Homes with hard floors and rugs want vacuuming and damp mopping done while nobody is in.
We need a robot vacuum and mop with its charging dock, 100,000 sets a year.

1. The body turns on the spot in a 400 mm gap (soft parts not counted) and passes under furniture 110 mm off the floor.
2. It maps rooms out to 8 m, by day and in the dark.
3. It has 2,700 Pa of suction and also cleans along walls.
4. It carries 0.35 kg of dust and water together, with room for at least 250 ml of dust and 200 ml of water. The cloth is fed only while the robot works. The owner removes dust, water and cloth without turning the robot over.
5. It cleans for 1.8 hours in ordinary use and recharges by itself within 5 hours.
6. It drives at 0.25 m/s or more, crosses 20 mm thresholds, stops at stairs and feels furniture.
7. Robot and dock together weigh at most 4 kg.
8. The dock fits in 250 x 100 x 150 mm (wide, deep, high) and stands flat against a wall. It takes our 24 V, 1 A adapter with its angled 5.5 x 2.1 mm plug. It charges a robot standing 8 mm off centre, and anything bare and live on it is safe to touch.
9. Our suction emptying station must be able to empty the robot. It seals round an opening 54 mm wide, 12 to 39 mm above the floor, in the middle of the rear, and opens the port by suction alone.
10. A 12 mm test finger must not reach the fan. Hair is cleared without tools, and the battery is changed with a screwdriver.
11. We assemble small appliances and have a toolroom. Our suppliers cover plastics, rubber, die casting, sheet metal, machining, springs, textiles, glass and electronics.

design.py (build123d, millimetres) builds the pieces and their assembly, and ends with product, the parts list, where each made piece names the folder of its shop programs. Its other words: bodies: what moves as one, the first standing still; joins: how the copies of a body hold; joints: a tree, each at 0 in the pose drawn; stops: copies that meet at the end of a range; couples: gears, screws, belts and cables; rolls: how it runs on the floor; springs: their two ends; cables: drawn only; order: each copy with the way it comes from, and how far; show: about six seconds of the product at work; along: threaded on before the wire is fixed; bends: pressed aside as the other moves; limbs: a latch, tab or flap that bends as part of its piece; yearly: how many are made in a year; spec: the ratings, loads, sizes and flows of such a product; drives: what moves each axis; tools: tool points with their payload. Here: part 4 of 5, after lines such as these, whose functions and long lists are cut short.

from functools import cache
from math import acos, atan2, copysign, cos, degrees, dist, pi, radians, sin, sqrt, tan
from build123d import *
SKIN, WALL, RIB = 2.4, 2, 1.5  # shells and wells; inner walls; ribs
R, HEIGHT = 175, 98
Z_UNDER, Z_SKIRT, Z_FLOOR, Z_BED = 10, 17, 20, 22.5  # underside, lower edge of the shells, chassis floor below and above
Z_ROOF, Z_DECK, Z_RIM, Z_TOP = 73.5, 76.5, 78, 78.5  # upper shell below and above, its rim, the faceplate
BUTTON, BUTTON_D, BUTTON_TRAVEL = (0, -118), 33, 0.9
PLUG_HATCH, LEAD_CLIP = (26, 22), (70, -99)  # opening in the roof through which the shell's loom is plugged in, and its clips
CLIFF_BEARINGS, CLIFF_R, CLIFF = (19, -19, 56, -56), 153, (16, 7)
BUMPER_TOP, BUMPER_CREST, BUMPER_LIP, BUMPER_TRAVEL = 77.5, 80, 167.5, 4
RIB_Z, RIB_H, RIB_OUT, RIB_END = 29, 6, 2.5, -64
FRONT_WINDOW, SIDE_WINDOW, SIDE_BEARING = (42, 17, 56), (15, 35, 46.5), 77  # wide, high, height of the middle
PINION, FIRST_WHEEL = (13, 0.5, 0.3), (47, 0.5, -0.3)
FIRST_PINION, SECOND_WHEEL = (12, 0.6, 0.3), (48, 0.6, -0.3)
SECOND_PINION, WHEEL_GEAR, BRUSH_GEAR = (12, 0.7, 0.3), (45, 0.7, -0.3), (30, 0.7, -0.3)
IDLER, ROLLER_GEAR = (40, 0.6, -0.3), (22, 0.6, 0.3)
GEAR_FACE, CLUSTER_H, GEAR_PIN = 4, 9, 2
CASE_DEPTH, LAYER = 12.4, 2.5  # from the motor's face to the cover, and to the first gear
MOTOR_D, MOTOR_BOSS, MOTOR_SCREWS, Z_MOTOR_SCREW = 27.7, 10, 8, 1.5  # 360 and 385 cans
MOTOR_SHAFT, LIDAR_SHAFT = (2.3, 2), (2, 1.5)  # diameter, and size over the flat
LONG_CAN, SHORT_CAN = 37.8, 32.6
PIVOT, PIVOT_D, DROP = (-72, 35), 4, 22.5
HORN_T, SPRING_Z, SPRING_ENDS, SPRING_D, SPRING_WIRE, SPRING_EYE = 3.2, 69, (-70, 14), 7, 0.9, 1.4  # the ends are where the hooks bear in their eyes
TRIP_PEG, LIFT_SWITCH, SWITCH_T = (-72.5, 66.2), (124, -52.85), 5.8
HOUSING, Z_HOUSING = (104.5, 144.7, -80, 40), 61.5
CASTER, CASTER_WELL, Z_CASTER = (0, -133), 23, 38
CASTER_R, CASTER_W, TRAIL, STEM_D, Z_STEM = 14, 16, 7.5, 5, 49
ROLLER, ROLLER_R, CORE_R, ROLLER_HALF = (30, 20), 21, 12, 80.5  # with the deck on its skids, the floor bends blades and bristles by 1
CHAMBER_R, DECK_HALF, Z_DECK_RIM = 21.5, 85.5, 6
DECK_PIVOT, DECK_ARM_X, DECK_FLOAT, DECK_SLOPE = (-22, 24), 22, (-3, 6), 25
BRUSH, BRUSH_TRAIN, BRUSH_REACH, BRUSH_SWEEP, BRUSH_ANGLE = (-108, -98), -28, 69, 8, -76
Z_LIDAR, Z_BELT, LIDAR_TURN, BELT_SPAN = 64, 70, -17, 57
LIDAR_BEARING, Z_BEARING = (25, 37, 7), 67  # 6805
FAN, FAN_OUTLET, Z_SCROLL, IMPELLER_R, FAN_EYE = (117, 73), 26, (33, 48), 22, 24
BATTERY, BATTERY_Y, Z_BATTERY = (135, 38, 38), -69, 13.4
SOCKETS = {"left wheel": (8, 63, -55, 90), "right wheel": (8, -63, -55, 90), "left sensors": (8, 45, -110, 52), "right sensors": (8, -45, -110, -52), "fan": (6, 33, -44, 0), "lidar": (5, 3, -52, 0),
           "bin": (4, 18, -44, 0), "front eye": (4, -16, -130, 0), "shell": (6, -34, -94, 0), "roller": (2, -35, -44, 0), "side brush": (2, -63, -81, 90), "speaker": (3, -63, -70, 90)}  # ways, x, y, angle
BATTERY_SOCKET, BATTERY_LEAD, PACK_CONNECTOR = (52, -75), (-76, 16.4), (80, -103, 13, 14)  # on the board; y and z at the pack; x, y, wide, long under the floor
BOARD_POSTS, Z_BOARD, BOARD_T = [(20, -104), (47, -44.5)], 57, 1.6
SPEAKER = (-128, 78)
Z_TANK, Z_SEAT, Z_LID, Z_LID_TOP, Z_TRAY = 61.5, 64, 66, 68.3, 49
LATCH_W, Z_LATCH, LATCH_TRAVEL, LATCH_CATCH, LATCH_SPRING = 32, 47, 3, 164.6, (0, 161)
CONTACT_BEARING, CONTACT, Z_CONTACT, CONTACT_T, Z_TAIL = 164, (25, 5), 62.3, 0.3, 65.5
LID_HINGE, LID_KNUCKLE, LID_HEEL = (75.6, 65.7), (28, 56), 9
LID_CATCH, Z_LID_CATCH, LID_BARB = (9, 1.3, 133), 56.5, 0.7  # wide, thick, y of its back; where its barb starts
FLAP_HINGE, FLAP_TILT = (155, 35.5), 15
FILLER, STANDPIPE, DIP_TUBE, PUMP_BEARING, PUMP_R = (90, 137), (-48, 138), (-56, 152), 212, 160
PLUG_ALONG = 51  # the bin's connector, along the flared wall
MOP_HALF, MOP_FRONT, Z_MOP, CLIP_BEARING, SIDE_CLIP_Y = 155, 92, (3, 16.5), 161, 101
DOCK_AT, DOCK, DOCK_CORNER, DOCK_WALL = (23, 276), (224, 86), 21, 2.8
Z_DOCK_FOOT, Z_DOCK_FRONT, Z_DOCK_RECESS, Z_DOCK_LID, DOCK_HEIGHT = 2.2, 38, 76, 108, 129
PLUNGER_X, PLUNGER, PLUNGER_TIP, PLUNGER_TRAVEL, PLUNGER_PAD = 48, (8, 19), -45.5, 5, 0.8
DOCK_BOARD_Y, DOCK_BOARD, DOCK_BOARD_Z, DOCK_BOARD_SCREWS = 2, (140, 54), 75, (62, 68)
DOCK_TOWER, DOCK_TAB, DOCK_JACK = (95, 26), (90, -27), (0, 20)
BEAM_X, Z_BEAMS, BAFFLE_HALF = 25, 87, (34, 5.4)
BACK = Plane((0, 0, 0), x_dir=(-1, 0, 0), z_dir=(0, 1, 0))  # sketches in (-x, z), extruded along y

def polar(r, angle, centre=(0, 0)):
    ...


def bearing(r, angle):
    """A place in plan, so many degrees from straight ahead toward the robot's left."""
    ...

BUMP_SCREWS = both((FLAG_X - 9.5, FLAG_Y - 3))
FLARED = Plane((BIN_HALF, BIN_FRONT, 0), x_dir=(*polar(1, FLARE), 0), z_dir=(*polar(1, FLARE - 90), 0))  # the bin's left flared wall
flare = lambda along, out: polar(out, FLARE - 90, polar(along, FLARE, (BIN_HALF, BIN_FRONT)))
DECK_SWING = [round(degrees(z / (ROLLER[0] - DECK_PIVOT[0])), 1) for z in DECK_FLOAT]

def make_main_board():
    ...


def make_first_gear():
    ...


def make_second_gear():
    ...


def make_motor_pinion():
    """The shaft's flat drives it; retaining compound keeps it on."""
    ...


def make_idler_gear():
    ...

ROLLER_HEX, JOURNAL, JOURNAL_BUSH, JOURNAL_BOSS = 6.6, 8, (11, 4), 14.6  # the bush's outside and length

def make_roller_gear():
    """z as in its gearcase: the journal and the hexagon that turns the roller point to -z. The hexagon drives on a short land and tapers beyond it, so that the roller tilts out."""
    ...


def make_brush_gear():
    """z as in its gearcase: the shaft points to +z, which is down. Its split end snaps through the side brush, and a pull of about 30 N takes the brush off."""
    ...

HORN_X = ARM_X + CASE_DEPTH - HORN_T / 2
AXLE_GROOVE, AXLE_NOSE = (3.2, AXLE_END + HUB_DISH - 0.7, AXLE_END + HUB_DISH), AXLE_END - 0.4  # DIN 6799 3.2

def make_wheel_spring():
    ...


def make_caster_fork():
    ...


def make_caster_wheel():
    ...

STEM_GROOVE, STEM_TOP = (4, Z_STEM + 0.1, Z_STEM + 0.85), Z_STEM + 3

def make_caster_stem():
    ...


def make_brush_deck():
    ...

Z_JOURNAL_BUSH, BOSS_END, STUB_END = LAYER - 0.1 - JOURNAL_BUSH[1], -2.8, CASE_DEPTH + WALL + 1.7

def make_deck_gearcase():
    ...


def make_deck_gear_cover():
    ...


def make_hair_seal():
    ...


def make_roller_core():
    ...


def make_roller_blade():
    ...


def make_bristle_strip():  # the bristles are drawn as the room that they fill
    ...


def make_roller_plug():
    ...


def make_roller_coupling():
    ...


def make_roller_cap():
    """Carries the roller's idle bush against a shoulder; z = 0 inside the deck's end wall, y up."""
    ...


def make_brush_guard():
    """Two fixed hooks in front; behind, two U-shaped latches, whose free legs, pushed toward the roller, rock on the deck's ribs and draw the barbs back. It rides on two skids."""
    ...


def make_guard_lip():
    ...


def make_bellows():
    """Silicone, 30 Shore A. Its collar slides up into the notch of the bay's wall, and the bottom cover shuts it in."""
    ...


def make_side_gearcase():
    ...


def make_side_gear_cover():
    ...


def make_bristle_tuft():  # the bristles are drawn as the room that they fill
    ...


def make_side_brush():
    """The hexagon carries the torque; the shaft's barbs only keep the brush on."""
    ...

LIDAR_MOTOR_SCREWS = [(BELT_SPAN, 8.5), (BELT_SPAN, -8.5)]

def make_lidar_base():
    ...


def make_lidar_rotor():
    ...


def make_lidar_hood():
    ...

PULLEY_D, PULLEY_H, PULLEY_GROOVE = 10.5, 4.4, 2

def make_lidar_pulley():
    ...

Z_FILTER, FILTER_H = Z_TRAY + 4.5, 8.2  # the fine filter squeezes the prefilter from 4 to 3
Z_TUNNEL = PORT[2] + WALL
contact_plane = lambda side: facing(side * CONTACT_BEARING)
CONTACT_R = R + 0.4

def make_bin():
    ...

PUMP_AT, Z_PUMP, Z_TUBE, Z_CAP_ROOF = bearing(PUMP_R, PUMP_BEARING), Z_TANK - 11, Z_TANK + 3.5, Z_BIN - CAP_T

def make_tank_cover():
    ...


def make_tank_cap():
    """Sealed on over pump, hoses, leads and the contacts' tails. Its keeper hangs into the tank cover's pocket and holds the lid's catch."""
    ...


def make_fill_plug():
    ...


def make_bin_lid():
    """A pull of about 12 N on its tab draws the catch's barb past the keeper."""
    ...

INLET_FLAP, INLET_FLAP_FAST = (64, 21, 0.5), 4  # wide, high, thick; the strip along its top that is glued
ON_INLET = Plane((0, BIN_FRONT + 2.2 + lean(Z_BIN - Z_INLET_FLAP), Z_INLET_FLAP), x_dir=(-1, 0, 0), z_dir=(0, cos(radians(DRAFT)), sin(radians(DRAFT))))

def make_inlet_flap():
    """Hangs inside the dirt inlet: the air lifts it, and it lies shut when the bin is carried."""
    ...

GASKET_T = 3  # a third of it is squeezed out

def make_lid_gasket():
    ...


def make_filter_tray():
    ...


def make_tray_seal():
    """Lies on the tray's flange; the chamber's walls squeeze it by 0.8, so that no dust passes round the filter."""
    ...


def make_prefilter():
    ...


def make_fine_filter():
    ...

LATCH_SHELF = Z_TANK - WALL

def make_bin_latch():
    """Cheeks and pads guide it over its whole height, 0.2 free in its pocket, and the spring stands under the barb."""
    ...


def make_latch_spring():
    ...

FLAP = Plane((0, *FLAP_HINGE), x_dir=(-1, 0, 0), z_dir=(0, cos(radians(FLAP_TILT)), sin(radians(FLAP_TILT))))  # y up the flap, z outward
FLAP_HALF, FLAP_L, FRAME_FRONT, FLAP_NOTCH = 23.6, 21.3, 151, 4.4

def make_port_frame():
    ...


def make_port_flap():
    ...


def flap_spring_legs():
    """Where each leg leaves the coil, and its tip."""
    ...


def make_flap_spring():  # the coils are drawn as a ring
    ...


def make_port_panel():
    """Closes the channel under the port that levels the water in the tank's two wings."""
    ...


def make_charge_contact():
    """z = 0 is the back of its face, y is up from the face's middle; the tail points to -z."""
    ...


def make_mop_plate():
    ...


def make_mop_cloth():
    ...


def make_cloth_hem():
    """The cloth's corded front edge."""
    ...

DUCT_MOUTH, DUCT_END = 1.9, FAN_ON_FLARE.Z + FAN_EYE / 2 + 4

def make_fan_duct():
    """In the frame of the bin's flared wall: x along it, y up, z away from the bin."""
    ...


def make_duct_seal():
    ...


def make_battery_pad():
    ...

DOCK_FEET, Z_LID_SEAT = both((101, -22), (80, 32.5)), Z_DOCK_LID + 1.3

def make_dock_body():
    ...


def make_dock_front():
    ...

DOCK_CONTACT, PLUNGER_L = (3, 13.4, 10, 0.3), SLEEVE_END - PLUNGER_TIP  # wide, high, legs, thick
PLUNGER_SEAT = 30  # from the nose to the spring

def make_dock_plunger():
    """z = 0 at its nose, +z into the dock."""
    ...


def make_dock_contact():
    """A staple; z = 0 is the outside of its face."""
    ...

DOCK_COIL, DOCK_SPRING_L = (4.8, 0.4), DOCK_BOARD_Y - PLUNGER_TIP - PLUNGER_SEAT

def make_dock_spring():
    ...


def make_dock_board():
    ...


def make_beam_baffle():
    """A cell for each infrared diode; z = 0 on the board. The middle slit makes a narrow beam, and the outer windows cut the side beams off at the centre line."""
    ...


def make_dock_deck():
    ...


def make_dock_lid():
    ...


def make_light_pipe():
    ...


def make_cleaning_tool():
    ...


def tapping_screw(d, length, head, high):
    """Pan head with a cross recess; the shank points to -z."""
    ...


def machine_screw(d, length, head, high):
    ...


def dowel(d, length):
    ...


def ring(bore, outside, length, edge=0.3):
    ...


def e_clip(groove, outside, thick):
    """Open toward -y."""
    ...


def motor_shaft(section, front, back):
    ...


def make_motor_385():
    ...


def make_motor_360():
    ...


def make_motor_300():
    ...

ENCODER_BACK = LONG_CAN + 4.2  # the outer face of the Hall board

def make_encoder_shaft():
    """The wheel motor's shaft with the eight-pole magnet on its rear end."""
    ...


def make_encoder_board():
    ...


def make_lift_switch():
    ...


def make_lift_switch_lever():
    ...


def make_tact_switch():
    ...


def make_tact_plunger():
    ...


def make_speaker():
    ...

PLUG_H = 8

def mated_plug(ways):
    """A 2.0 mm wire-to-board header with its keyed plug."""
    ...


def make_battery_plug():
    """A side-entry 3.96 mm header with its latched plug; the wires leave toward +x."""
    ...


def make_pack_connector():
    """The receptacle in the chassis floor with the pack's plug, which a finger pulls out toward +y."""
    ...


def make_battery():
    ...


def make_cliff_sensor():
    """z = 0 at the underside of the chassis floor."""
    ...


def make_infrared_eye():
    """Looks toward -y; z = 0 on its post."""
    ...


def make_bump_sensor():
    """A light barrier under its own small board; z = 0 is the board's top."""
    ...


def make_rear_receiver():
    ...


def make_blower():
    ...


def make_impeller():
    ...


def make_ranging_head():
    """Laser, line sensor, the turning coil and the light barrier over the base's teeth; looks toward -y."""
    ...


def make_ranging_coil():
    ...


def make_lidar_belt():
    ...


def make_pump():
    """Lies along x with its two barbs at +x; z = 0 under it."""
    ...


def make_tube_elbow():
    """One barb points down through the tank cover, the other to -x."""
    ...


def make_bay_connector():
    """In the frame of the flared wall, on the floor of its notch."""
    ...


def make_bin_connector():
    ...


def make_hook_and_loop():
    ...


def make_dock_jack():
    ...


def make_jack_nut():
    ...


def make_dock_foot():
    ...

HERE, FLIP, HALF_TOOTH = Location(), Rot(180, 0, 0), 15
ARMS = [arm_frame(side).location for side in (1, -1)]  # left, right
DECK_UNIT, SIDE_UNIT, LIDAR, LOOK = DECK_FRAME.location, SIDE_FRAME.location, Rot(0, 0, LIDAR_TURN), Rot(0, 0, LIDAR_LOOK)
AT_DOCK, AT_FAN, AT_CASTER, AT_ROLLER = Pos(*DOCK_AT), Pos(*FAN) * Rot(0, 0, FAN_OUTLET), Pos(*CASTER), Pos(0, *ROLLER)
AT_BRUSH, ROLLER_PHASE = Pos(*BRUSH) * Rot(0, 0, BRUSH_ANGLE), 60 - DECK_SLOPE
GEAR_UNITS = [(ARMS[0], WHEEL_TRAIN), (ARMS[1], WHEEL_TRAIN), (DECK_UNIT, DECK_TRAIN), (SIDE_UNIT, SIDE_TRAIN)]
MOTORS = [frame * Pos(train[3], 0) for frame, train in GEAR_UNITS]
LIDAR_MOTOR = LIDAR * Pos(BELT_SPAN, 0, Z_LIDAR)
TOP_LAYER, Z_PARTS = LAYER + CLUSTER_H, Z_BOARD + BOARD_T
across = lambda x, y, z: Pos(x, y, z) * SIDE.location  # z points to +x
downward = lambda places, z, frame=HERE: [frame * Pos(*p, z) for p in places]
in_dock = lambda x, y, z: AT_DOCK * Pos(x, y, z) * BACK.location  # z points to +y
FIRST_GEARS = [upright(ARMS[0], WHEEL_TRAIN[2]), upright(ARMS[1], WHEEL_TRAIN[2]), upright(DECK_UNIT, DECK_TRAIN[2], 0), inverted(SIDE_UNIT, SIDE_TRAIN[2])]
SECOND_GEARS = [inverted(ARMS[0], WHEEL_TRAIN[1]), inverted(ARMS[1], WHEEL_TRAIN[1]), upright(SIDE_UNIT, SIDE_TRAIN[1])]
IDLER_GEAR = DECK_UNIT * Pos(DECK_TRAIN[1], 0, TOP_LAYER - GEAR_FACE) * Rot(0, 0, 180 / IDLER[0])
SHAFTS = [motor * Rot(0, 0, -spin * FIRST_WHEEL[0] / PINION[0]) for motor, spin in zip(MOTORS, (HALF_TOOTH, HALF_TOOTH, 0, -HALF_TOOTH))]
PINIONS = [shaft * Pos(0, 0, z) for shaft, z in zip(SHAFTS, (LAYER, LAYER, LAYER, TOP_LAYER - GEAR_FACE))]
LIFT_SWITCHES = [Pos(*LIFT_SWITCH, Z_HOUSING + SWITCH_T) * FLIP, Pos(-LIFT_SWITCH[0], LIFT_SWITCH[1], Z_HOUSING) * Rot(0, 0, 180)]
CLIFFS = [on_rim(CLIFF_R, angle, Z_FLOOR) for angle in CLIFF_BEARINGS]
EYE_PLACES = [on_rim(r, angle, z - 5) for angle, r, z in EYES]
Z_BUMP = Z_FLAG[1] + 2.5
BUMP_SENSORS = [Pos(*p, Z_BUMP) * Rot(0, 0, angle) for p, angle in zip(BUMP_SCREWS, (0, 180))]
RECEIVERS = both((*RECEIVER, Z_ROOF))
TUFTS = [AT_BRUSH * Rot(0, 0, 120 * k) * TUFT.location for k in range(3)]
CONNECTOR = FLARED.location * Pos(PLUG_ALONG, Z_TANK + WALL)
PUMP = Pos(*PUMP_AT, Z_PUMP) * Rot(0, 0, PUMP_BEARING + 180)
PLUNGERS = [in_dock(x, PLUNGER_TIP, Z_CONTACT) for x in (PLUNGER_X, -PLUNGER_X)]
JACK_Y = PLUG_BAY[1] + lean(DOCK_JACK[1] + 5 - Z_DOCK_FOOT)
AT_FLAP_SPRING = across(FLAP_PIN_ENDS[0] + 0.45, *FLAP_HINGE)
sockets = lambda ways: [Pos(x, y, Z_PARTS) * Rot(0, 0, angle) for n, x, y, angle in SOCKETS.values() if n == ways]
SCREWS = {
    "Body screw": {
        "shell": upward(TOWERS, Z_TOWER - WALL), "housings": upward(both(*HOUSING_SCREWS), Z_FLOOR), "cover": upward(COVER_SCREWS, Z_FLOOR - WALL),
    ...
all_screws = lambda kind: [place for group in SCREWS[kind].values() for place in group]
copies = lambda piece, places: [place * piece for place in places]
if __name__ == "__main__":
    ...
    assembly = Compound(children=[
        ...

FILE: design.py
        *copies(e_clip(AXLE_GROOVE[0], 7, 0.6), [arm * Pos(0, 0, AXLE_GROOVE[2] - 0.6) for arm in ARMS]),  # Wheel clip
        *copies(make_wheel_spring(), [Pos(x, SPRING_ENDS[0], SPRING_Z) * BACK.location for x in (HORN_X, -HORN_X)]),  # Wheel spring
        *copies(make_lift_switch(), LIFT_SWITCHES),  # Lift switch
        *copies(make_lift_switch_lever(), LIFT_SWITCHES),  # Lift switch lever
        *copies(make_motor_385(), MOTORS[:2]),  # Wheel motor
        *copies(make_encoder_shaft(), SHAFTS[:2]),  # Wheel motor shaft
        *copies(make_encoder_board(), MOTORS[:2]),  # Encoder board
        *copies(make_motor_pinion(), PINIONS),  # Motor pinion
        *copies(make_first_gear(), FIRST_GEARS),  # First gear
        *copies(make_second_gear(), SECOND_GEARS),  # Second gear
        *copies(dowel(GEAR_PIN, 14), [frame * Pos(x, 0, 0.2) for frame, train in GEAR_UNITS for x in train[1:3]]),  # Gear pin

        AT_CASTER * make_caster_fork(),  # Caster fork-1
        AT_CASTER * make_caster_stem(),  # Caster stem-1
        AT_CASTER * across(0, TRAIL, CASTER_R) * make_caster_wheel(),  # Caster wheel-1
        AT_CASTER * across(-11, TRAIL, CASTER_R) * dowel(3, 22),  # Caster pin-1
        AT_CASTER * Pos(0, 0, STEM_GROOVE[1]) * e_clip(STEM_GROOVE[0], 9, 0.7),  # Stem clip-1

        HERE * make_brush_deck(),  # Brush deck-1
        *copies(dowel(3, 20), [across(x - 10, *DECK_PIVOT) for x in (DECK_ARM_X, -DECK_ARM_X)]),  # Deck pin
        DECK_UNIT * make_deck_gearcase(),  # Deck gearcase-1
        DECK_UNIT * make_deck_gear_cover(),  # Deck gear cover-1
        MOTORS[2] * make_motor_385(),  # Roller motor-1
        SHAFTS[2] * motor_shaft(MOTOR_SHAFT, 12, LONG_CAN + 2),  # Roller motor shaft-1
        IDLER_GEAR * make_idler_gear(),  # Idler gear-1
        DECK_UNIT * make_roller_gear(),  # Roller gear-1
        DECK_UNIT * Pos(0, 0, Z_JOURNAL_BUSH) * ring(JOURNAL, *JOURNAL_BUSH),  # Journal bush-1
        DECK_UNIT * Pos(0, 0, BOSS_END - 1) * make_hair_seal(),  # Hair seal-1
        AT_ROLLER * Rot(ROLLER_PHASE, 0, 0) * make_roller_core(),  # Roller core-1
        *copies(make_roller_blade(), [AT_ROLLER * Rot(ROLLER_PHASE + angle, 0, 0) for angle in (0, 180)]),  # Roller blade
        *copies(make_bristle_strip(), [AT_ROLLER * Rot(ROLLER_PHASE + angle, 0, 0) for angle in (90, 270)]),  # Bristle strip
        across(ROLLER_HALF, *ROLLER) * make_roller_plug(),  # Roller plug-1
        across(-ROLLER_HALF, *ROLLER) * FLIP * Rot(0, 0, DECK_SLOPE) * make_roller_coupling(),  # Roller coupling-1
        *copies(dowel(3, 12), [across(ROLLER_HALF - 6.5, *ROLLER), DECK_UNIT * Pos(0, 0, STUB_END - 12)]),  # Roller pin
        across(DECK_HALF - 2.4, *ROLLER) * make_roller_cap(),  # Roller cap-1
        across(DECK_HALF - 3.7, *ROLLER) * ring(3, 6, 4),  # Roller bush-1
        HERE * make_brush_guard(),  # Brush guard-1
        HERE * make_guard_lip(),  # Guard lip-1
        HERE * make_bellows(),  # Bellows-1

        SIDE_UNIT * make_side_gearcase(),  # Side gearcase-1
        SIDE_UNIT * make_side_gear_cover(),  # Side gear cover-1
        MOTORS[3] * make_motor_360(),  # Side motor-1
        SHAFTS[3] * motor_shaft(MOTOR_SHAFT, 12, SHORT_CAN + 1),  # Side motor shaft-1
        SIDE_UNIT * Rot(0, 0, BRUSH_TRAIN - BRUSH_ANGLE) * make_brush_gear(),  # Brush gear-1
        AT_BRUSH * make_side_brush(),  # Side brush-1
        *copies(make_bristle_tuft(), TUFTS),  # Bristle tuft

        LIDAR * make_lidar_base(),  # Lidar base-1
        Pos(0, 0, Z_BEARING) * ring(LIDAR_BEARING[0], 28.8, LIDAR_BEARING[2]),  # Lidar bearing inner ring-1
        Pos(0, 0, Z_BEARING) * ring(28.9, *LIDAR_BEARING[1:]),  # Lidar bearing outer ring-1
        LOOK * make_lidar_rotor(),  # Lidar rotor-1
        LOOK * make_lidar_hood(),  # Lidar hood-1
        LOOK * make_ranging_head(),  # Ranging head-1
        LIDAR * make_ranging_coil(),  # Ranging coil-1
        LIDAR_MOTOR * make_motor_300(),  # Lidar motor-1
        LIDAR_MOTOR * motor_shaft(LIDAR_SHAFT, 8, 13),  # Lidar motor shaft-1

        LIDAR * Pos(BELT_SPAN, 0, Z_BELT - PULLEY_H / 2) * make_lidar_pulley(),  # Lidar pulley-1
        LIDAR * Pos(0, 0, Z_BELT) * make_lidar_belt(),  # Lidar belt-1

        AT_FAN * make_blower(),  # Blower-1
        AT_FAN * make_impeller(),  # Impeller-1
        FLARED.location * make_fan_duct(),  # Fan duct-1
        FLARED.location * Pos(0, 0, DUCT_MOUTH - 3) * make_duct_seal(),  # Duct seal-1

        Pos(0, BATTERY_Y, Z_BATTERY) * make_battery(),  # Battery-1
        Pos(0, BATTERY_Y, Z_UNDER + SKIN) * make_battery_pad(),  # Battery pad-1
        Pos(*PACK_CONNECTOR[:2]) * make_pack_connector(),  # Pack connector-1
        Pos(0, 0, Z_BOARD) * make_main_board(),  # Main board-1
        Pos(*BUTTON, Z_PARTS) * make_tact_switch(),  # Tact switch-1
        Pos(*BUTTON, Z_PARTS) * make_tact_plunger(),  # Tact plunger-1
        Pos(*BATTERY_SOCKET, Z_PARTS) * make_battery_plug(),  # Battery plug-1
        *copies(mated_plug(2), sockets(2)),  # Two-way plug
        *copies(mated_plug(3), sockets(3)),  # Three-way plug
        *copies(mated_plug(4), sockets(4)),  # Four-way plug
        *copies(mated_plug(5), sockets(5)),  # Five-way plug
        *copies(mated_plug(6), sockets(6)),  # Six-way plug
        *copies(mated_plug(8), sockets(8)),  # Eight-way plug
        *copies(make_cliff_sensor(), CLIFFS),  # Cliff sensor
        *copies(make_infrared_eye(), EYE_PLACES),  # Infrared eye
        *copies(make_bump_sensor(), BUMP_SENSORS),  # Bump sensor
        *copies(make_rear_receiver(), [Pos(*p) for p in RECEIVERS]),  # Rear receiver
        Pos(*SPEAKER, Z_BED + 1) * FLIP * make_speaker(),  # Speaker-1
        CONNECTOR * make_bay_connector(),  # Bay connector-1

        HERE * make_bin(),  # Bin-1
        HERE * make_tank_cover(),  # Tank cover-1
        HERE * make_tank_cap(),  # Tank cap-1
        ON_INLET.location * make_inlet_flap(),  # Inlet flap-1
        Pos(*FILLER) * make_fill_plug(),  # Fill plug-1
        PUMP * make_pump(),  # Pump-1
        *copies(make_tube_elbow(), downward([DIP_TUBE, STANDPIPE], Z_TANK + WALL)),  # Tube elbow
        CONNECTOR * make_bin_connector(),  # Bin connector-1
        *copies(make_charge_contact(), [contact_plane(side).location * Pos(0, Z_CONTACT, CONTACT_R) for side in (1, -1)]),  # Charge contact
        HERE * make_bin_latch(),  # Bin latch-1
        Pos(*LATCH_SPRING, Z_TUNNEL) * make_latch_spring(),  # Latch spring-1
        HERE * make_bin_lid(),  # Bin lid-1
        Pos(0, 0, Z_LID - GASKET_T) * make_lid_gasket(),  # Lid gasket-1
        HERE * make_filter_tray(),  # Filter tray-1
        Pos(0, 0, Z_TRAY + 1.5) * make_tray_seal(),  # Tray seal-1
        Pos(0, 0, Z_TRAY + 1.5) * make_prefilter(),  # Prefilter-1
        Pos(0, 0, Z_FILTER) * make_fine_filter(),  # Fine filter-1
        HERE * make_port_frame(),  # Port frame-1
        FLAP.location * make_port_flap(),  # Port flap-1
        HERE * make_port_panel(),  # Port panel-1
        *copies(dowel(1.5, 8), [across(x - 4, *hinge) for x, hinge in ((LID_KNUCKLE[1] - 1, LID_HINGE), (1 - LID_KNUCKLE[1], LID_HINGE), (1 - FLAP_HALF, FLAP_HINGE))]),  # Hinge pin
        across(FLAP_HALF + 3 - 12, *FLAP_HINGE) * dowel(1.5, 12),  # Spring pin-1
        AT_FLAP_SPRING * make_flap_spring(),  # Flap spring-1
        HERE * make_mop_plate(),  # Mop plate-1
        *copies(make_hook_and_loop(), [Pos(x, 120, Z_MOP[0]) for x in (70, -70)]),  # Hook and loop
        HERE * make_mop_cloth(),  # Mop cloth-1
        HERE * make_cloth_hem(),  # Cloth hem-1

        AT_DOCK * make_dock_body(),  # Dock body-1
        AT_DOCK * make_dock_front(),  # Dock front-1
        AT_DOCK * make_dock_deck(),  # Dock deck-1
        AT_DOCK * make_dock_lid(),  # Dock lid-1
        AT_DOCK * make_light_pipe(),  # Light pipe-1
        AT_DOCK * Pos(-55, -3, Z_DOCK_LID + WALL) * make_cleaning_tool(),  # Cleaning tool-1
        AT_DOCK * Pos(0, DOCK_BOARD_Y + BOARD_T, DOCK_BOARD_Z) * Rot(90, 0, 0) * make_dock_board(),  # Dock board-1
        AT_DOCK * Pos(0, DOCK_BOARD_Y, Z_BEAMS) * Rot(90, 0, 0) * make_beam_baffle(),  # Beam baffle-1
        *copies(make_dock_plunger(), PLUNGERS),  # Dock plunger
        *copies(make_dock_contact(), [plunger * Pos(0, 0, -PLUNGER_PAD - DOCK_CONTACT[3]) for plunger in PLUNGERS]),  # Dock contact
        *copies(make_dock_spring(), [plunger * Pos(0, 0, PLUNGER_SEAT) for plunger in PLUNGERS]),  # Dock spring
        in_dock(DOCK_JACK[0], JACK_Y, DOCK_JACK[1]) * make_dock_jack(),  # Dock jack-1
        in_dock(DOCK_JACK[0], JACK_Y - DOCK_WALL - 4.14, DOCK_JACK[1]) * make_jack_nut(),  # Jack nut-1
        *copies(make_dock_foot(), downward(DOCK_FEET, Z_DOCK_FOOT, AT_DOCK)),  # Dock foot

        *copies(tapping_screw(2.9, 9.5, 5.5, 2.4), all_screws("Body screw")),  # Body screw
        *copies(tapping_screw(2.9, 13, 5.5, 2.4), all_screws("Long screw")),  # Long screw
        *copies(tapping_screw(2.2, 9.5, 4.2, 1.8), all_screws("Fine screw")),  # Fine screw
        *copies(tapping_screw(2.2, 6.5, 4.2, 1.8), all_screws("Short screw")),  # Short screw
        *copies(machine_screw(2.5, 4, 5, 2.1), all_screws("Motor screw")),  # Motor screw
        *copies(machine_screw(2, 4, 4, 1.6), all_screws("Lidar motor screw")),  # Lidar motor screw
    ])


# ---------------------------------------------------------------- product
WHITE, DARK, BLACK, ORANGE, SMOKED, GREY = "#f6f6f4 plastic", "#34363a plastic", "#08080a plastic", "#ee6a12 plastic", "#303236 plastic", "#8e9094 plastic"
RED, BLUE, RETURN, HOSE = "red plastic", "blue plastic", "black plastic", "white rubber"
NATURAL, RUBBER, FOAM, BRISTLE = "#ece8dc plastic", "black rubber", "dark grey foam", "#707276 plastic"
UP, DOWN, FRONT, REAR, LEFT, RIGHT = [0, 0, 1], [0, 0, -1], [0, -1, 0], [0, 1, 0], [1, 0, 0], [-1, 0, 0]
MOTOR_385, MOTOR_300 = "brushed DC motor RS-385, 12 V, 9500 rpm", "brushed DC motor RF-300, 6 V, 5000 rpm"
WHEEL_MOTOR, SIDE_MOTOR = "brushed DC motor 385, 12 V, 9500 rpm, with 8-pole Hall encoder", "brushed DC motor 360, 12 V, 7000 rpm"
BLOWER, RANGER = "brushless blower motor 14.4 V 30 W, 28000 rpm, 2700 Pa, with driver", "laser triangulation head 5 V, 8 m, with coupling coils, optical link and index light barrier"
LEVER_SWITCH, TACT = "lever microswitch 12.8 x 6.5 x 5.8, 3 A", "long-travel tactile switch 6 x 6 x 7, surface mount, 1.6 N, closes at 0.5 of 1.3 mm"


def made(material, finish, *names, **more):
    return {name: {"folder": name.lower().replace(" ", "_"), "material": material, "finish": finish, **more} for name in names}


def unit(name, material, finish, grams, **more):
    return {"bought": name, "material": material, "finish": finish, "grams": grams, **more}


def motor(name, grams, d=2.5, pitch=0.45, apart=MOTOR_SCREWS):
    return unit(name, "steel", "zinc steel", grams, threads=[{"male": False, "d": d, "pitch": pitch, "from": [0, y, 0], "to": [0, y, -3]} for y in (apart, -apart)])


def knurled(d, length, where):
    return unit(f"knurled pin {d} x {length}, hardened and ground, knurl {where}", "stainless steel 420", "stainless steel", round(pi * d * d / 4 * length * 7.7e-3, 2))


def each(name, *numbers):
    return [f"{name}-{k}" for k in numbers]


def ones(*names):
    return [f"{name}-1" for name in names]


def point(place, *local):
    return [round(v, 3) for v in (place * Pos(*(local or (0, 0, 0)))).position]


def way(place, sign=1):
    return [round(sign * v, 5) for v in Plane(place).z_dir]


def screws(group):
    """The copies of one group of screws."""
    kind = next(kind for kind in SCREWS if group in SCREWS[kind])
    places = [name for name, members in SCREWS[kind].items() for _ in members]
    return [f"{kind}-{k}" for k, name in enumerate(places, 1) if name == group]


def put(what, start=None, travel=40, **more):
    return {"put": what if isinstance(what, list) else [what], **({"from": start, "travel": travel} if start else {}), **more}


def drive_in(group, travel=30):
    return put(screws(group), way(next(kind[group] for kind in SCREWS.values() if group in kind)[0]), travel)


def group(name, *steps):
    return {"group": name, "steps": list(steps)}


def hinge(name, on, at, axis, **more):
    return {"name": name, "type": "hinge", "on": on, "moves": name, "at": at, "axis": axis, **more}


def slide(name, on, at, axis, travel, **more):
    return {"name": name, "type": "slide", "on": on, "moves": name, "at": at, "axis": axis, "range": [0, travel], **more}


def shaft(name, on, unit_number, station):
    """The hinge of one shaft of a gear unit."""
    frame, train = GEAR_UNITS[unit_number - 1]
    return hinge(name, on, point(frame, train[station], 0, LAYER), way(frame))


def mesh(follows, drive, follower, driver, teeth_follower, teeth_driver):
    return {"follows": follows, "drive": drive, "ratio": -teeth_driver[0] / teeth_follower[0], "between": [follower, driver]}


def stop(joint, at, *between):
    return {"joint": joint, "at": at, "between": list(between)}


def loom(d, finish, *points):
    """A cable through points (x, y, z) of the chassis, or (body, x, y, z)."""
    points = [p if isinstance(p[0], str) else ("chassis", *p) for p in points]
    places = [Vector(*p[1:]) for p in points]
    runs = [(b - a).normalized() for a, b in zip(places, places[1:])]
    ways = [(a + b).normalized() for a, b in zip(runs[:1] + runs, runs + runs[-1:])]
    return {"d": d, "finish": finish, "through": [[p[0], [round(v, 2) for v in place], [round(v, 3) for v in heading]] for p, place, heading in zip(points, places, ways)]}


def pair(d, finish, *points):
    """Lead and return side by side, together d wide."""
    route, side, cores = loom(d, finish, *points)["through"], Vector(1, 1, 0), ([], [])
    for body, place, heading in route:
        side = (side - Vector(*heading) * side.dot(Vector(*heading))).normalized()
        for core, sign in zip(cores, (1, -1)):
            core.append([body, [round(v, 2) for v in Vector(*place) + side * sign * d / 4], heading])
    return [{"d": d / 2, "finish": colour, "through": core} for colour, core in zip((finish, RETURN), cores)]


WHEELS = [("left", 1, "Left wheel arm-1", "Left wheel housing-1"), ("right", 2, "Right wheel arm-1", "Right wheel housing-1")]
PLUGS = [*each("Two-way plug", 1, 2), "Three-way plug-1", *each("Four-way plug", 1, 2), "Five-way plug-1", *each("Six-way plug", 1, 2), *each("Eight-way plug", 1, 2, 3, 4), "Battery plug-1"]
STRIPS = each("Roller blade", 1, 2) + each("Bristle strip", 1, 2)
TRIP = 300
Z_CLIPPED = Z_ROOF - 1.2  # leads in the shell's channels


def plug(name, dx=0, dy=0):
    """Where a lead leaves its plug on the main board, and the crest of its bend under the roof."""
    _, x, y, _ = SOCKETS[name]
    return (x, y, Z_PARTS + PLUG_H), (x + dx / 20, y + dy / 20, Z_PARTS + PLUG_H + 1.2), (x + dx, y + dy, Z_ROOF - 2.2)


def side_looms(side, s):
    """The leads of one side: wheel motor with encoder, which hangs in a loop for the arm's drop, lift switch, two cliff sensors, bump sensor and side eye."""
    wheel, sensors, cliffs = f"{side} wheel", f"{side} sensors", [bearing(CLIFF_R, s * angle) for angle in CLIFF_BEARINGS[::2]]
    return [*pair(2, RED, *plug(wheel, 6 * s, 3), (75 * s, -47, 64), (71 * s, -42, 53), (66 * s, -41, 43), (71 * s, -42, 37), (f"{side} arm", *point(MOTORS[s < 0], -8.8, 0, -ENCODER_BACK - 3))),
            *pair(1.2, BLUE, *plug(wheel, 7 * s), (100 * s, -42, 69), (118 * s, -38, 65), (LIFT_SWITCH[0] * s, LIFT_SWITCH[1] + 5, Z_HOUSING + SWITCH_T / 2)),
            *pair(1.2, BLUE, *plug(sensors, s, -7), (48 * s, -135, 62), (*cliffs[0], 45), (*cliffs[0], Z_FLOOR + 6)),
            *pair(1.2, BLUE, *plug(sensors, 7 * s, 6), (90 * s, -92, 62), (122 * s, -87, 48), (*cliffs[1], 36), (*cliffs[1], Z_FLOOR + 6)),
            *pair(1.2, BLUE, *plug("shell", 6 * s, -1), *[(x, -96, Z_ROOF - 2.2) for x in (-20, 20, 50) if s > 0], ((LEAD_CLIP[0] - 6) * s, LEAD_CLIP[1], Z_CLIPPED), ((LEAD_CLIP[0] + 6) * s, LEAD_CLIP[1], Z_CLIPPED), ((BUMP_SCREWS[0][0] - 3.5) * s, BUMP_SCREWS[0][1], Z_BUMP - BOARD_T / 2)),
            *pair(1.2, BLUE, *plug(sensors, 5 * s, 8), (72 * s, -66, 70), (104 * s, -33, 66), (126 * s, -33, 62.7), (HORN_X * s, -33.5, 62.3), (145 * s, -34, 62.5), (156 * s, -36, 60), (*bearing(163.5, s * SIDE_BEARING), SIDE_WINDOW[2] + 4))]


on_bin = lambda *points: [("bin", *p) if len(p) == 3 else ("bin", *p, Z_TANK + WALL + 0.9) for p in points]
on_dock = lambda body, *place: (body, *point(AT_DOCK, *place))
BIN_LEAD = [(*flare(PLUG_ALONG - 6, -4.5), Z_TUBE), (88, 121.5), (77, 128.7)]
PAST_CATCH = [(24, 139), (0, 141), (-24, 139)]


def gear_unit(k, case, motor_parts):
    """The first steps of every gear unit: pins, motor, its screws and its pinion."""
    out, back = way(MOTORS[k - 1]), way(MOTORS[k - 1], -1)
    return [put(case), put(each("Gear pin", 2 * k - 1, 2 * k), out), put(motor_parts, back), drive_in(f"motor {k}"), put(f"Motor pinion-{k}", out)]


def wheel_module(side, k, arm, housing):
    out, back = way(ARMS[k - 1]), way(ARMS[k - 1], -1)
    return [group(f"{side} wheel", put(f"Wheel hub-{k}"), put(f"Tyre-{k}", out)),
            group(f"{side} arm", *gear_unit(k, arm, [f"Wheel motor-{k}", f"Wheel motor shaft-{k}", f"Encoder board-{k}"]), put(f"Axle bush-{2 * k - 1}", out), put(f"Axle bush-{2 * k}", back),
                  *[put(f"{name}-{k}", out) for name in ("Wheel gear", "Wheel axle", "First gear", "Second gear", "Arm cover")], drive_in(f"{side} arm"), put(f"@{side} wheel", back),
                  put(f"Wheel clip-{k}", path=[[round(6 * v, 3) for v in Plane(ARMS[k - 1]).y_dir], [20 * v for v in back]])),
            group(f"{side} module", put(housing), put(f"@{side} arm", DOWN, 70), put(f"Arm pin-{k}", out, 50), put([f"Lift switch-{k}", f"Lift switch lever-{k}"], UP), put(f"Wheel spring-{k}", UP))]


product = {
    "name": "Lidar robot vacuum and mop with charging dock",
    "yearly": 100000,
    "pieces": {
        **made("ABS", WHITE, "Upper shell", "Faceplate", "Button", "Bumper", "Bumper strip", "Mop plate", "Dock body", "Dock deck", "Dock lid"),
        **made("PC-ABS", WHITE, "Turret guard"),
        **made("ABS", DARK, "Chassis", "Bottom cover", "Left wheel housing", "Right wheel housing", "Left wheel arm", "Right wheel arm", "Arm cover", "Brush deck",
               "Brush guard", "Roller cap", "Side brush", "Lidar rotor", "Fan duct", "Dock plunger", "Beam baffle", "Cleaning tool"),
        **made("ABS", ORANGE, "Lidar hood", "Bin latch", "Port frame", "Port flap", "Roller core", "Roller plug", "Roller coupling"),
        **made("PC", SMOKED, "Bin", "Tank cover", "Tank cap"),
        **made("ABS", SMOKED, "Bin lid"),
        **made("PC", ORANGE, "Port panel"),
        **made("ABS", GREY, "Filter tray"),
        **made("PC", BLACK, "Front window", "Side window", "Dock front"),
        **made("PC", GREY, "Rear window"),
        **made("PC", "clear", "Light pipe"),
        **made("acetal (POM)", NATURAL, "First gear", "Wheel gear", "Roller gear", "Brush gear", "Caster wheel", "Lidar pulley"),
        **made("PA6", NATURAL, "Idler gear"),
        **made("PA6-GF30", NATURAL, "Second gear"),
        **made("PA6", DARK, "Caster fork", "Deck gearcase", "Deck gear cover", "Side gearcase", "Side gear cover"),
        **made("PA6-GF30", DARK, "Wheel hub"),
        **made("PBT-GF30", DARK, "Lidar base"),
        **made("TPE", RUBBER, "Tyre", "Roller blade", "Guard lip"),
        **made("silicone", RUBBER, "Bellows"),
        **made("rubber EPDM", RUBBER, "Inlet flap"),
        **made("felt", "grey felt", "Hair seal"),
        **made("silicone", "orange rubber", "Fill plug"),
        **made("foam", FOAM, "Lid gasket", "Tray seal", "Prefilter", "Duct seal", "Battery pad"),
        **made("fabric", "#a4a6aa cloth", "Mop cloth"),
        **made("stainless steel 420", "stainless steel", "Motor pinion"),
        **made("cold-heading steel C10C", "zinc steel", "Wheel axle", "Caster stem"),
        **made("stainless spring steel 301", "stainless steel", "Bumper spring", "Flap spring", flexible=True),
        **made("mild steel S235", "zinc steel", "Counterweight"),
        **made("brass C260", "nickel", "Charge contact", "Dock contact"),
        **made("spring steel", "steel", "Wheel spring", "Dock spring"),
        **made("stainless steel 304", "stainless steel", "Latch spring"),
        **made("FR4", "green", "Main board", "Dock board"),
        "Wheel motor": motor(WHEEL_MOTOR, 75.2),
        "Wheel motor shaft": unit(WHEEL_MOTOR, "steel", "steel", 3),
        "Encoder board": unit(WHEEL_MOTOR, "FR4", "green", 2),
        "Roller motor": motor(MOTOR_385, 74.5),
        "Roller motor shaft": unit(MOTOR_385, "steel", "steel", 1.7),
        "Side motor": motor(SIDE_MOTOR, 55),
        "Side motor shaft": unit(SIDE_MOTOR, "steel", "steel", 1.5),
        "Lidar motor": motor(MOTOR_300, 21.4, 2, 0.4, LIDAR_MOTOR_SCREWS[0][1]),
        "Lidar motor shaft": unit(MOTOR_300, "steel", "steel", 0.5),
        "Blower": unit(BLOWER, "PBT-GF30", "black plastic", 135),
        "Impeller": unit(BLOWER, "PBT-GF30", NATURAL, 15),
        "Ranging head": unit(RANGER, "PC", BLACK, 32),
        "Ranging coil": unit(RANGER, "copper", "copper", 6),
        "Lidar belt": unit("round drive belt 1.5 mm, endless, 225 long", "polyurethane", "black rubber", 0.5, flexible=True),
        "Lidar bearing inner ring": {"bought": "BEARING 6805"},
        "Lidar bearing outer ring": {"bought": "BEARING 6805"},
        "Axle bush": unit("sintered bronze bush 5 x 9 x 5", "sintered bronze", "bronze", 1.45),
        "Journal bush": unit("sintered bronze bush 8 x 11 x 4", "sintered bronze", "bronze", 1.2),
        "Roller bush": unit("sintered bronze bush 3 x 6 x 4", "sintered bronze", "bronze", 0.55),
        "Battery": unit("lithium-ion pack 14.4 V 3500 mAh, four 18650 cells, with protection and thermistor", "PVC", "blue plastic", 210),
        "Pump": unit("micro diaphragm pump 5 V 0.5 W", "ABS", "white plastic", 12),
        "Tube elbow": unit("barbed elbow for 2 mm tube", "PC", "white plastic", 0.1),
        "Speaker": unit("film loudspeaker 28 mm, 8 ohm, 0.5 W", "steel", "zinc steel", 5.5),
        "Lift switch": unit(LEVER_SWITCH, "PBT", "black plastic", 0.5),
        "Lift switch lever": unit(LEVER_SWITCH, "stainless steel 301", "stainless steel", 0.06, flexible=True),
        "Tact switch": unit(TACT, "PA6", "black plastic", 0.25),
        "Tact plunger": unit(TACT, "acetal (POM)", "grey plastic", 0.06),
        "Cliff sensor": unit("infrared cliff sensor module 3.3 V", "PC", BLACK, 2),
        "Infrared eye": unit("infrared wall sensor and 38 kHz receiver module 3.3 V", "PC", BLACK, 2),
        "Bump sensor": unit("slotted light barrier module 3.3 V", "PC", BLACK, 1.5),
        "Rear receiver": unit("infrared receiver 38 kHz 3.3 V", "epoxy", BLACK, 0.4),
        **{f"{word}-way plug": unit(f"JST PH {ways}-way header with plug, 2 A", "PA6", NATURAL, ways / 8) for word, ways in (("Two", 2), ("Three", 3), ("Four", 4), ("Five", 5), ("Six", 6), ("Eight", 8))},
        "Battery plug": unit("JST VH 4-way side-entry header with plug, 10 A", "PA6", NATURAL, 3),
        "Pack connector": unit("latched 4-way panel receptacle with plug, 10 A", "PA6", NATURAL, 3),
        "Bay connector": unit("spring-pin connector 4-way, 2 A", "PA6", "black plastic", 1),
        "Bin connector": unit("contact pad block 4-way, 2 A", "PA6", "black plastic", 0.6),
        "Dock jack": {"bought": "JACK 5.5x2.1"},
        "Jack nut": {"bought": "ISO4035 M8x1"},
        "Dock foot": unit("self-adhesive rubber foot 8 x 2.2, 1 kg", "polyurethane", RUBBER, 0.1),
        "Fine filter": unit("pleated filter H11, 112 x 32 x 8", "paper", "white", 8),
        "Bristle tuft": unit("tuft of nylon bristles 57 long", "nylon bristles", BRISTLE, 0.3, flexible=True),
        "Bristle strip": unit("strip brush of nylon bristles 2.4 x 11", "nylon bristles", BRISTLE, 2.5),
        "Hook and loop": unit("hook-and-loop tape 16 wide, self-adhesive hook side", "fabric", "white cloth", 0.5),
        "Cloth hem": unit("padded edge binding 8 x 6", "fabric", "#a4a6aa cloth", 5),
        # Pins in plastic have a straight knurl, 0.1 over size, where they are pressed in; its ridges are not drawn
        "Arm pin": knurled(4, 40, "in the middle"),
        "Gear pin": knurled(2, 14, "at one end"),
        "Caster pin": knurled(3, 22, "at one end"),
        "Deck pin": knurled(3, 20, "in the middle"),
        "Roller pin": knurled(3, 12, "at one end"),
        "Hinge pin": knurled(1.5, 8, "at one end"),
        "Spring pin": knurled(1.5, 12, "at one end"),
        "Stem clip": {"bought": "DIN6799 4"},
        "Wheel clip": {"bought": "DIN6799 3.2"},
        "Body screw": {"bought": "TAPPING 2.9x9.5"},
        "Long screw": {"bought": "TAPPING 2.9x13"},
        "Fine screw": {"bought": "TAPPING 2.2x9.5"},
        "Short screw": {"bought": "TAPPING 2.2x6.5"},
        # The motors' screws come with a locking patch.
        "Motor screw": {"bought": "ISO7045 M2.5x4"},
        "Lidar motor screw": {"bought": "ISO7045 M2x4"},
    },
    "bodies": {
        "chassis": ["Chassis-1"],
        "bumper": [*ones("Bumper", "Front window"), *each("Bumper strip", 1, 2), *each("Side window", 1, 2), *screws("strip")],
        "button": ones("Button", "Tact plunger"),
        **{name: parts for side, k, arm, _ in WHEELS for name, parts in {
            f"{side} arm": [arm, *[f"{name}-{k}" for name in ("Arm cover", "Arm pin", "Wheel motor", "Encoder board")], *each("Axle bush", 2 * k - 1, 2 * k), *each("Gear pin", 2 * k - 1, 2 * k), *screws(f"{side} arm"), *screws(f"motor {k}")],
            f"{side} wheel": [f"{name}-{k}" for name in ("Wheel axle", "Wheel gear", "Wheel hub", "Tyre", "Wheel clip")],
            f"{side} second gear": [f"Second gear-{k}"],
            f"{side} first gear": [f"First gear-{k}"],
            f"{side} rotor": [f"Wheel motor shaft-{k}", f"Motor pinion-{k}"]}.items()},
        "caster": ones("Caster fork", "Caster stem", "Caster pin", "Stem clip"),
        "caster wheel": ["Caster wheel-1"],
        "deck": [*ones("Brush deck", "Deck gearcase", "Deck gear cover", "Roller motor", "Roller cap", "Roller bush", "Journal bush", "Hair seal", "Brush guard", "Guard lip"), "Roller pin-2", *each("Deck pin", 1, 2), *each("Gear pin", 5, 6), *screws("deck"), *screws("deck cover"), *screws("motor 3")],
        "roller": [*ones("Roller core", "Roller gear", "Roller plug", "Roller coupling", "Roller pin"), *STRIPS],
        "roller idler": ["Idler gear-1"],
        "roller first gear": ["First gear-3"],
        "roller rotor": ["Roller motor shaft-1", "Motor pinion-3"],
        "side brush": [*ones("Side brush", "Brush gear"), *each("Bristle tuft", 1, 2, 3)],
        "side second gear": ["Second gear-3"],
        "side first gear": ["First gear-4"],
        "side rotor": ["Side motor shaft-1", "Motor pinion-4"],
        "lidar": [*ones("Lidar rotor", "Lidar hood", "Ranging head", "Lidar bearing outer ring"), *screws("hood")],
        "lidar pulley": ones("Lidar motor shaft", "Lidar pulley"),
        "fan": ["Impeller-1"],
        "bin": [*ones("Bin", "Tank cover", "Tank cap", "Inlet flap", "Flap spring", "Fill plug", "Pump", "Bin connector", "Filter tray", "Tray seal", "Prefilter", "Fine filter", "Port frame", "Port panel", "Mop plate", "Mop cloth", "Cloth hem", "Latch spring"),
                *each("Tube elbow", 1, 2), *each("Charge contact", 1, 2), *each("Hook and loop", 1, 2)],
        "latch": ["Bin latch-1"],
        "bin lid": [*ones("Bin lid", "Lid gasket"), *each("Hinge pin", 1, 2)],
        "port flap": ["Port flap-1", "Hinge pin-3", "Spring pin-1"],
        "dock": [*ones("Dock body", "Dock front", "Dock deck", "Cleaning tool", "Dock board", "Beam baffle", "Dock jack", "Jack nut"), *each("Dock spring", 1, 2), *each("Dock foot", 1, 2, 3, 4), *screws("dock front"), *screws("dock deck"), *screws("dock board")],
        "left plunger": ones("Dock plunger", "Dock contact"),
        "right plunger": ["Dock plunger-2", "Dock contact-2"],
        "dock lid": ones("Dock lid", "Light pipe"),
    },
    "joins": [
        ["Faceplate-1", "Upper shell-1", "snap"], ["Rear window-1", "Upper shell-1", "glue"], *[[receiver, "Upper shell-1", "glue"] for receiver in each("Rear receiver", 1, 2)],
        *[[window, "Bumper-1", "glue"] for window in ["Front window-1", *each("Side window", 1, 2)]], ["Button-1", "Tact plunger-1", "rests"],
        *[join for _, k, arm, housing in WHEELS for join in (
            *[[part, arm, "press"] for part in (f"Arm pin-{k}", *each("Axle bush", 2 * k - 1, 2 * k), *each("Gear pin", 2 * k - 1, 2 * k))],
            [f"Wheel gear-{k}", f"Wheel axle-{k}", "press"], [f"Wheel hub-{k}", f"Wheel axle-{k}", "press"], [f"Tyre-{k}", f"Wheel hub-{k}", "overmould"],
            [f"Wheel clip-{k}", f"Wheel axle-{k}", "snap"], [f"Motor pinion-{k}", f"Wheel motor shaft-{k}", "glue"], [f"Lift switch-{k}", housing, "press"])],
        ["Caster stem-1", "Caster fork-1", "press"], ["Caster pin-1", "Caster fork-1", "press"], ["Stem clip-1", "Caster stem-1", "snap"],
        *[[pin, "Brush deck-1", "press"] for pin in each("Deck pin", 1, 2)], *[[pin, "Deck gearcase-1", "press"] for pin in each("Gear pin", 5, 6)], ["Motor pinion-3", "Roller motor shaft-1", "glue"],
        *[[part, "Roller core-1", "glue"] for part in ["Roller plug-1", "Roller coupling-1", *STRIPS]], ["Roller pin-1", "Roller plug-1", "press"], ["Roller bush-1", "Roller cap-1", "press"],
        ["Journal bush-1", "Deck gearcase-1", "press"], ["Hair seal-1", "Deck gearcase-1", "glue"], ["Roller pin-2", "Deck gear cover-1", "press"],
        ["Brush guard-1", "Brush deck-1", "snap"], ["Guard lip-1", "Brush guard-1", "glue"],
        *[[pin, "Side gearcase-1", "press"] for pin in each("Gear pin", 7, 8)], ["Motor pinion-4", "Side motor shaft-1", "glue"], *[[tuft, "Side brush-1", "glue"] for tuft in each("Bristle tuft", 1, 2, 3)], ["Side brush-1", "Brush gear-1", "snap"],
        ["Lidar bearing inner ring-1", "Lidar base-1", "glue"], ["Lidar bearing outer ring-1", "Lidar rotor-1", "glue"], ["Ranging coil-1", "Lidar base-1", "glue"], ["Lidar pulley-1", "Lidar motor shaft-1", "press"],
        ["Duct seal-1", "Fan duct-1", "glue"], ["Battery pad-1", "Bottom cover-1", "glue"], ["Counterweight-1", "Bottom cover-1", "glue"], ["Counterweight-2", "Counterweight-1", "glue"],
        *[[part, "Main board-1", "solder"] for part in ["Tact switch-1", *PLUGS]], *[[sensor, "Chassis-1", "press"] for sensor in each("Cliff sensor", 1, 2, 3, 4)],
        ["Speaker-1", "Chassis-1", "glue"], ["Bay connector-1", "Chassis-1", "glue"], ["Pack connector-1", "Chassis-1", "glue"],
        # The tank is welded by ultrasound; the ridges that melt are not drawn
        ["Tank cover-1", "Bin-1", "weld"], ["Port panel-1", "Bin-1", "weld"], ["Port frame-1", "Bin-1", "glue"], ["Fill plug-1", "Tank cover-1", "press"], *[[part, "Tank cover-1", "glue"] for part in [*ones("Pump", "Bin connector", "Tank cap"), *each("Tube elbow", 1, 2), *each("Charge contact", 1, 2)]],
        ["Inlet flap-1", "Bin-1", "glue"],
        ["Filter tray-1", "Bin-1", "rests"], ["Tray seal-1", "Filter tray-1", "glue"], ["Prefilter-1", "Filter tray-1", "rests"], ["Fine filter-1", "Prefilter-1", "rests"], ["Lid gasket-1", "Bin lid-1", "glue"],
        *[[pin, "Bin lid-1", "press"] for pin in each("Hinge pin", 1, 2)], *[[pin, "Port flap-1", "press"] for pin in ("Hinge pin-3", "Spring pin-1")],
        # The cloth's loops cling to the hook tape, and peel off for washing
        ["Mop plate-1", "Bin-1", "snap"], *[join for tape in each("Hook and loop", 1, 2) for join in ([tape, "Mop plate-1", "glue"], [tape, "Mop cloth-1", "sew"])], ["Cloth hem-1", "Mop cloth-1", "sew"],
        *[[f"Dock contact-{k}", f"Dock plunger-{k}", "glue"] for k in (1, 2)], ["Beam baffle-1", "Dock board-1", "glue"], ["Light pipe-1", "Dock lid-1", "glue"], ["Cleaning tool-1", "Dock deck-1", "rests"], *[[foot, "Dock body-1", "glue"] for foot in each("Dock foot", 1, 2, 3, 4)],
    ],

    "joints": [
        *[joint for side, k, _, _ in WHEELS for joint in (
            hinge(f"{side} arm", "chassis", [point(ARMS[k - 1])[0], *PIVOT], RIGHT, range=[0, DROP], lifted=True),
            shaft(f"{side} wheel", f"{side} arm", k, 0), shaft(f"{side} second gear", f"{side} arm", k, 1), shaft(f"{side} first gear", f"{side} arm", k, 2), shaft(f"{side} rotor", f"{side} arm", k, 3))],
        hinge("caster", "chassis", [*CASTER, Z_CASTER], UP), hinge("caster wheel", "caster", point(AT_CASTER, 0, TRAIL, CASTER_R), LEFT),
        hinge("deck", "chassis", [0, *DECK_PIVOT], LEFT, range=DECK_SWING, holds_by="load", lifted=True),
        shaft("roller", "deck", 3, 0), shaft("roller idler", "deck", 3, 1), shaft("roller first gear", "deck", 3, 2), shaft("roller rotor", "deck", 3, 3),
        shaft("side brush", "chassis", 4, 0), shaft("side second gear", "chassis", 4, 1), shaft("side first gear", "chassis", 4, 2), shaft("side rotor", "chassis", 4, 3),
        hinge("lidar", "chassis", [0, 0, Z_BELT], UP), hinge("lidar pulley", "chassis", point(LIDAR_MOTOR), UP), hinge("fan", "chassis", [*FAN, Z_SCROLL[0]], UP),
        # The bumper also yaws a little about one guide pin when it is hit off centre; only its straight travel is listed
        slide("bumper", "chassis", [0, -R, RIB_Z], REAR, BUMPER_TRAVEL), slide("button", "chassis", [*BUTTON, Z_TOP], DOWN, BUTTON_TRAVEL),
        slide("bin", "chassis", [0, R, Z_LATCH], REAR, 110, comes_out=True, after={"latch": LATCH_TRAVEL}), slide("latch", "bin", [0, LATCH_CATCH, Z_TANK], DOWN, LATCH_TRAVEL),
        hinge("bin lid", "bin", [0, *LID_HINGE], LEFT, range=[0, 100], after={"latch": LATCH_TRAVEL, "bin": 110, "lid catch": 6}, holds_by=ones("Bin lid", "Tank cap")),
        hinge("port flap", "bin", [0, *FLAP_HINGE], LEFT, range=[0, 60]),
        # The dock stands free against a wall and the robot drives away from it
        slide("dock", "chassis", [*DOCK_AT, 0], REAR, TRIP, loose=True),
        *[slide(f"{side} plunger", "dock", point(plunger), REAR, PLUNGER_TRAVEL) for side, plunger in zip(("left", "right"), PLUNGERS)],
        slide("dock lid", "dock", [*DOCK_AT, Z_DOCK_LID], UP, 30, loose=True),
    ],
    "limbs": [
        {"name": "lid catch", "of": "Bin lid-1", "box": [[-LID_CATCH[0], LID_CATCH[2] - 3, 50], [LID_CATCH[0], LID_CATCH[2] + 2, Z_LID - 0.2]], "at": [0, LID_CATCH[2] - LID_CATCH[1] / 2, Z_LID], "axis": RIGHT, "range": [0, 6]},
        {"name": "inlet flap", "of": "Inlet flap-1", "box": [[-40, -30, -1], [40, -INLET_FLAP_FAST, 2]], "at": point(ON_INLET.location, 0, -INLET_FLAP_FAST, INLET_FLAP[2]), "axis": LEFT, "range": [0, 70]},
    ],
    "stops": [
        *[stop(f"{side} arm", at, arm, housing) for side, _, arm, housing in WHEELS for at in (0, DROP)],
        stop("deck", DECK_SWING[0], "Brush deck-1", "Bottom cover-1"), stop("deck", DECK_SWING[1], "Brush deck-1", "Chassis-1"), stop("port flap", 0, "Port flap-1", "Port frame-1"),
        *[stop("bumper", at, "Bumper strip-1", "Bottom cover-1") for at in (0, BUMPER_TRAVEL)],
        stop("button", 0, "Button-1", "Faceplate-1"), stop("button", BUTTON_TRAVEL, "Button-1", "Upper shell-1"),
        stop("latch", 0, "Bin latch-1", "Tank cover-1"), stop("latch", LATCH_TRAVEL, "Bin latch-1", "Bin-1"),
        *[stop(f"{side} plunger", at, f"Dock plunger-{k}", other) for side, k in (("left", 1), ("right", 2)) for at, other in ((0, "Dock front-1"), (PLUNGER_TRAVEL, "Dock board-1"))],
    ],
    "couples": [
        *[couple for side, k, _, _ in WHEELS for couple in (
            mesh(f"{side} second gear", f"{side} wheel", f"Second gear-{k}", f"Wheel gear-{k}", SECOND_PINION, WHEEL_GEAR),
            mesh(f"{side} first gear", f"{side} second gear", f"First gear-{k}", f"Second gear-{k}", FIRST_PINION, SECOND_WHEEL),
            mesh(f"{side} rotor", f"{side} first gear", f"Motor pinion-{k}", f"First gear-{k}", PINION, FIRST_WHEEL))],
        mesh("roller idler", "roller", "Idler gear-1", "Roller gear-1", IDLER, ROLLER_GEAR), mesh("roller first gear", "roller idler", "First gear-3", "Idler gear-1", FIRST_PINION, IDLER),
        mesh("roller rotor", "roller first gear", "Motor pinion-3", "First gear-3", PINION, FIRST_WHEEL),
        mesh("side second gear", "side brush", "Second gear-3", "Brush gear-1", SECOND_PINION, BRUSH_GEAR), mesh("side first gear", "side second gear", "First gear-4", "Second gear-3", FIRST_PINION, SECOND_WHEEL),
        mesh("side rotor", "side first gear", "Motor pinion-4", "First gear-4", PINION, FIRST_WHEEL),
        {"follows": "lidar pulley", "drive": "lidar", "between": ones("Lidar pulley", "Lidar rotor"), "belt": "Lidar belt-1"},
    ],
    "drives": [
        *[{"joint": f"{side} wheel", "by": [f"Wheel motor-{k}", f"Wheel motor shaft-{k}"], "rated": 0.3, "peak": 0.65, "speed": 490} for side, k, _, _ in WHEELS],
        {"joint": "roller", "by": ones("Roller motor", "Roller motor shaft"), "rated": 0.045, "peak": 0.13, "speed": 7800},
        {"joint": "side brush", "by": ones("Side motor", "Side motor shaft"), "rated": 0.1, "peak": 0.3, "speed": 900},
        {"joint": "lidar", "by": ones("Lidar motor", "Lidar motor shaft"), "rated": 0.0035, "peak": 0.01, "speed": 2160},
        {"joint": "fan", "by": ones("Blower", "Impeller"), "rated": 0.0075, "peak": 0.013, "speed": 168000},
    ],
    "tools": [{"on": "Bin-1", "at": [0, 115, 35], "payload_kg": 0.35}],
    # The robot rests on its caster, also with a full tank and a full dust bin and the mop off.
    "rolls": {"along": FRONT, "wheels": [["left wheel", "Tyre-1"], ["right wheel", "Tyre-2"], ["caster wheel", "Caster wheel-1"]]},
    # Coil springs are drawn as the tubes that they fill, the wheels' without their hooks
    "springs": [
        *[{"copy": f"Wheel spring-{k}", "from": [f"{side} arm", [x, SPRING_ENDS[0], SPRING_Z]], "to": ["chassis", [x, SPRING_ENDS[1], SPRING_Z]]} for (side, k, _, _), x in zip(WHEELS, (HORN_X, -HORN_X))],
        {"copy": "Flap spring-1", **{end: [body, point(AT_FLAP_SPRING, *tip)] for end, body, (_, tip) in zip(("from", "to"), ("port flap", "bin"), flap_spring_legs())}},
        {"copy": "Latch spring-1", "from": ["bin", [*LATCH_SPRING, Z_TUNNEL]], "to": ["latch", [*LATCH_SPRING, LATCH_SHELF]]},
        *[{"copy": f"Dock spring-{k}", "from": [f"{side} plunger", point(PLUNGERS[k - 1], 0, 0, PLUNGER_SEAT)], "to": ["dock", point(PLUNGERS[k - 1], 0, 0, PLUNGER_SEAT + DOCK_SPRING_L)]} for side, k in (("left", 1), ("right", 2))],
    ],
    "bends": [*[[leaf, "Bumper-1"] for leaf in each("Bumper spring", 1, 2)], *[[f"Lift switch lever-{k}", arm] for _, k, arm, _ in WHEELS], ["Bellows-1", "Brush deck-1"], ["Bellows-1", "Bin-1"]],
    # Rails. VBAT: the pack, 14.4 V (12 to 16.8), 8 A fused. VM: VBAT behind a load switch that the controller must hold on, 7.7 A at most.
    # VSYS: VBAT behind a latch that the button or the dock turns on and the controller holds; switched off, the robot takes 30 uA.
    # 5 V: step-down converter from VSYS, 2 A. 3.3 V: regulator from 5 V, 0.6 A. Lidar, pump and sensors hang on branches of both that the controller turns off at rest.
    # VDOCK: 24 V 1 A from the dock, which turns it on only when it senses the robot, to the 0.9 A charger; its timer or the controller ends the charge.
    # Wheel motors: a DRV8870 bridge each on VM, limited to 1.5 A; their leads also carry the Hall encoders (3.3 V).
    # Roller (2 A), side brush (0.6 A): low-side MOSFETs on VM with flywheel diodes and shunts, by which the controller sees a jam; the side brush also has a resettable fuse.
    # Blower (2.1 A): VM on doubled pins, speed input and pulse output; it runs only while the controller sees the bin by its pump's winding.
    # Lidar motor (0.3 A) and pump (0.1 A, fused): low-side MOSFETs on 5 V. Ranging head with its angle: 5 V and a serial input. Speaker: amplifier on 5 V.
    # Lift switches, cliff sensors, bump sensors, eyes and receivers: 3.3 V, controller inputs. There is no stop button: a lifted wheel or the top button drops VM.
    # Bump sensors and rear receivers share the shell's loom, which is plugged in through the hatch in the roof before the faceplate goes on.
    # Pump and charging current cross to the bin on the four spring pins of the bay connector.
    # Each loom is drawn as a lead and its return, though most have more cores (the pack's has four, with its thermistor)
    "cables": [
        *pair(3.6, RED, (BATTERY[0] / 2, *BATTERY_LEAD), (72, *BATTERY_LEAD), (78.5, BATTERY_LEAD[0] - 3.5, BATTERY_LEAD[1]), (PACK_CONNECTOR[0], PACK_CONNECTOR[1] + PACK_CONNECTOR[3] / 2 + 10, BATTERY_LEAD[1])),
        *pair(3.6, RED, (*PACK_CONNECTOR[:2], Z_BED + 1.5), (*PACK_CONNECTOR[:2], 36), (77, -92, 54), (76, -82, 61), (73, -76.2, 62.8), (BATTERY_SOCKET[0] + 18, BATTERY_SOCKET[1], 62.9)),
        *side_looms("left", 1), *side_looms("right", -1),
        *pair(2, RED, *plug("fan", 6, 1), (48, -42, 71.4), (80, -36, 68), (97, 0, 56), (97, 36, 36), (100, 51, 29), (*polar(15, 227, FAN), 28)),
        *pair(2, RED, *plug("bin", 6, -2), (30, -46, 71.6), (74, -32, 71), (100, 30, 70), (130, 56, 70), (131, 88, 69), (*flare(PLUG_ALONG, 16), Z_TUBE + 1.6), (*flare(PLUG_ALONG, 7), Z_TUBE + 0.5)),
        *pair(1.4, BLUE, *plug("lidar", 0, 6), (3, -39.5, 67), (2, -33, 60), (0, -8, 57), (0, 0, 63), (0, 0, Z_LIDAR + WALL)),
        *pair(1.2, RED, *plug("lidar", 6, -2), (44, -52, 69), (54, -34.5, 60), (53, -31.5, 50), point(LIDAR_MOTOR, 0, -8.2, -14.4)),
        *pair(1.6, RED, *plug("roller", -2, 6), (-41, -26, 66), (-43.6, -11.5, 57), ("deck", *point(MOTORS[2], 0, MOTOR_D / 3, -LONG_CAN - 4))),
        *pair(1.2, RED, *plug("side brush", 0, -6), (-62, -100, 72.5), point(MOTORS[3], 0, -MOTOR_D / 3, -SHORT_CAN - 2)),
        *pair(1.2, BLUE, *plug("speaker", -6, 3), (-84, -30, 66), (-96, 30, 62), (-110, 68, 50), (-119, 75, 36), (SPEAKER[0] + 8.5, SPEAKER[1] - 2.5, Z_BED + 4.1)),
        *pair(1.2, BLUE, *plug("front eye", 3, -6), (-3, -152, 68), (0, -158, FRONT_WINDOW[2] + 4)),
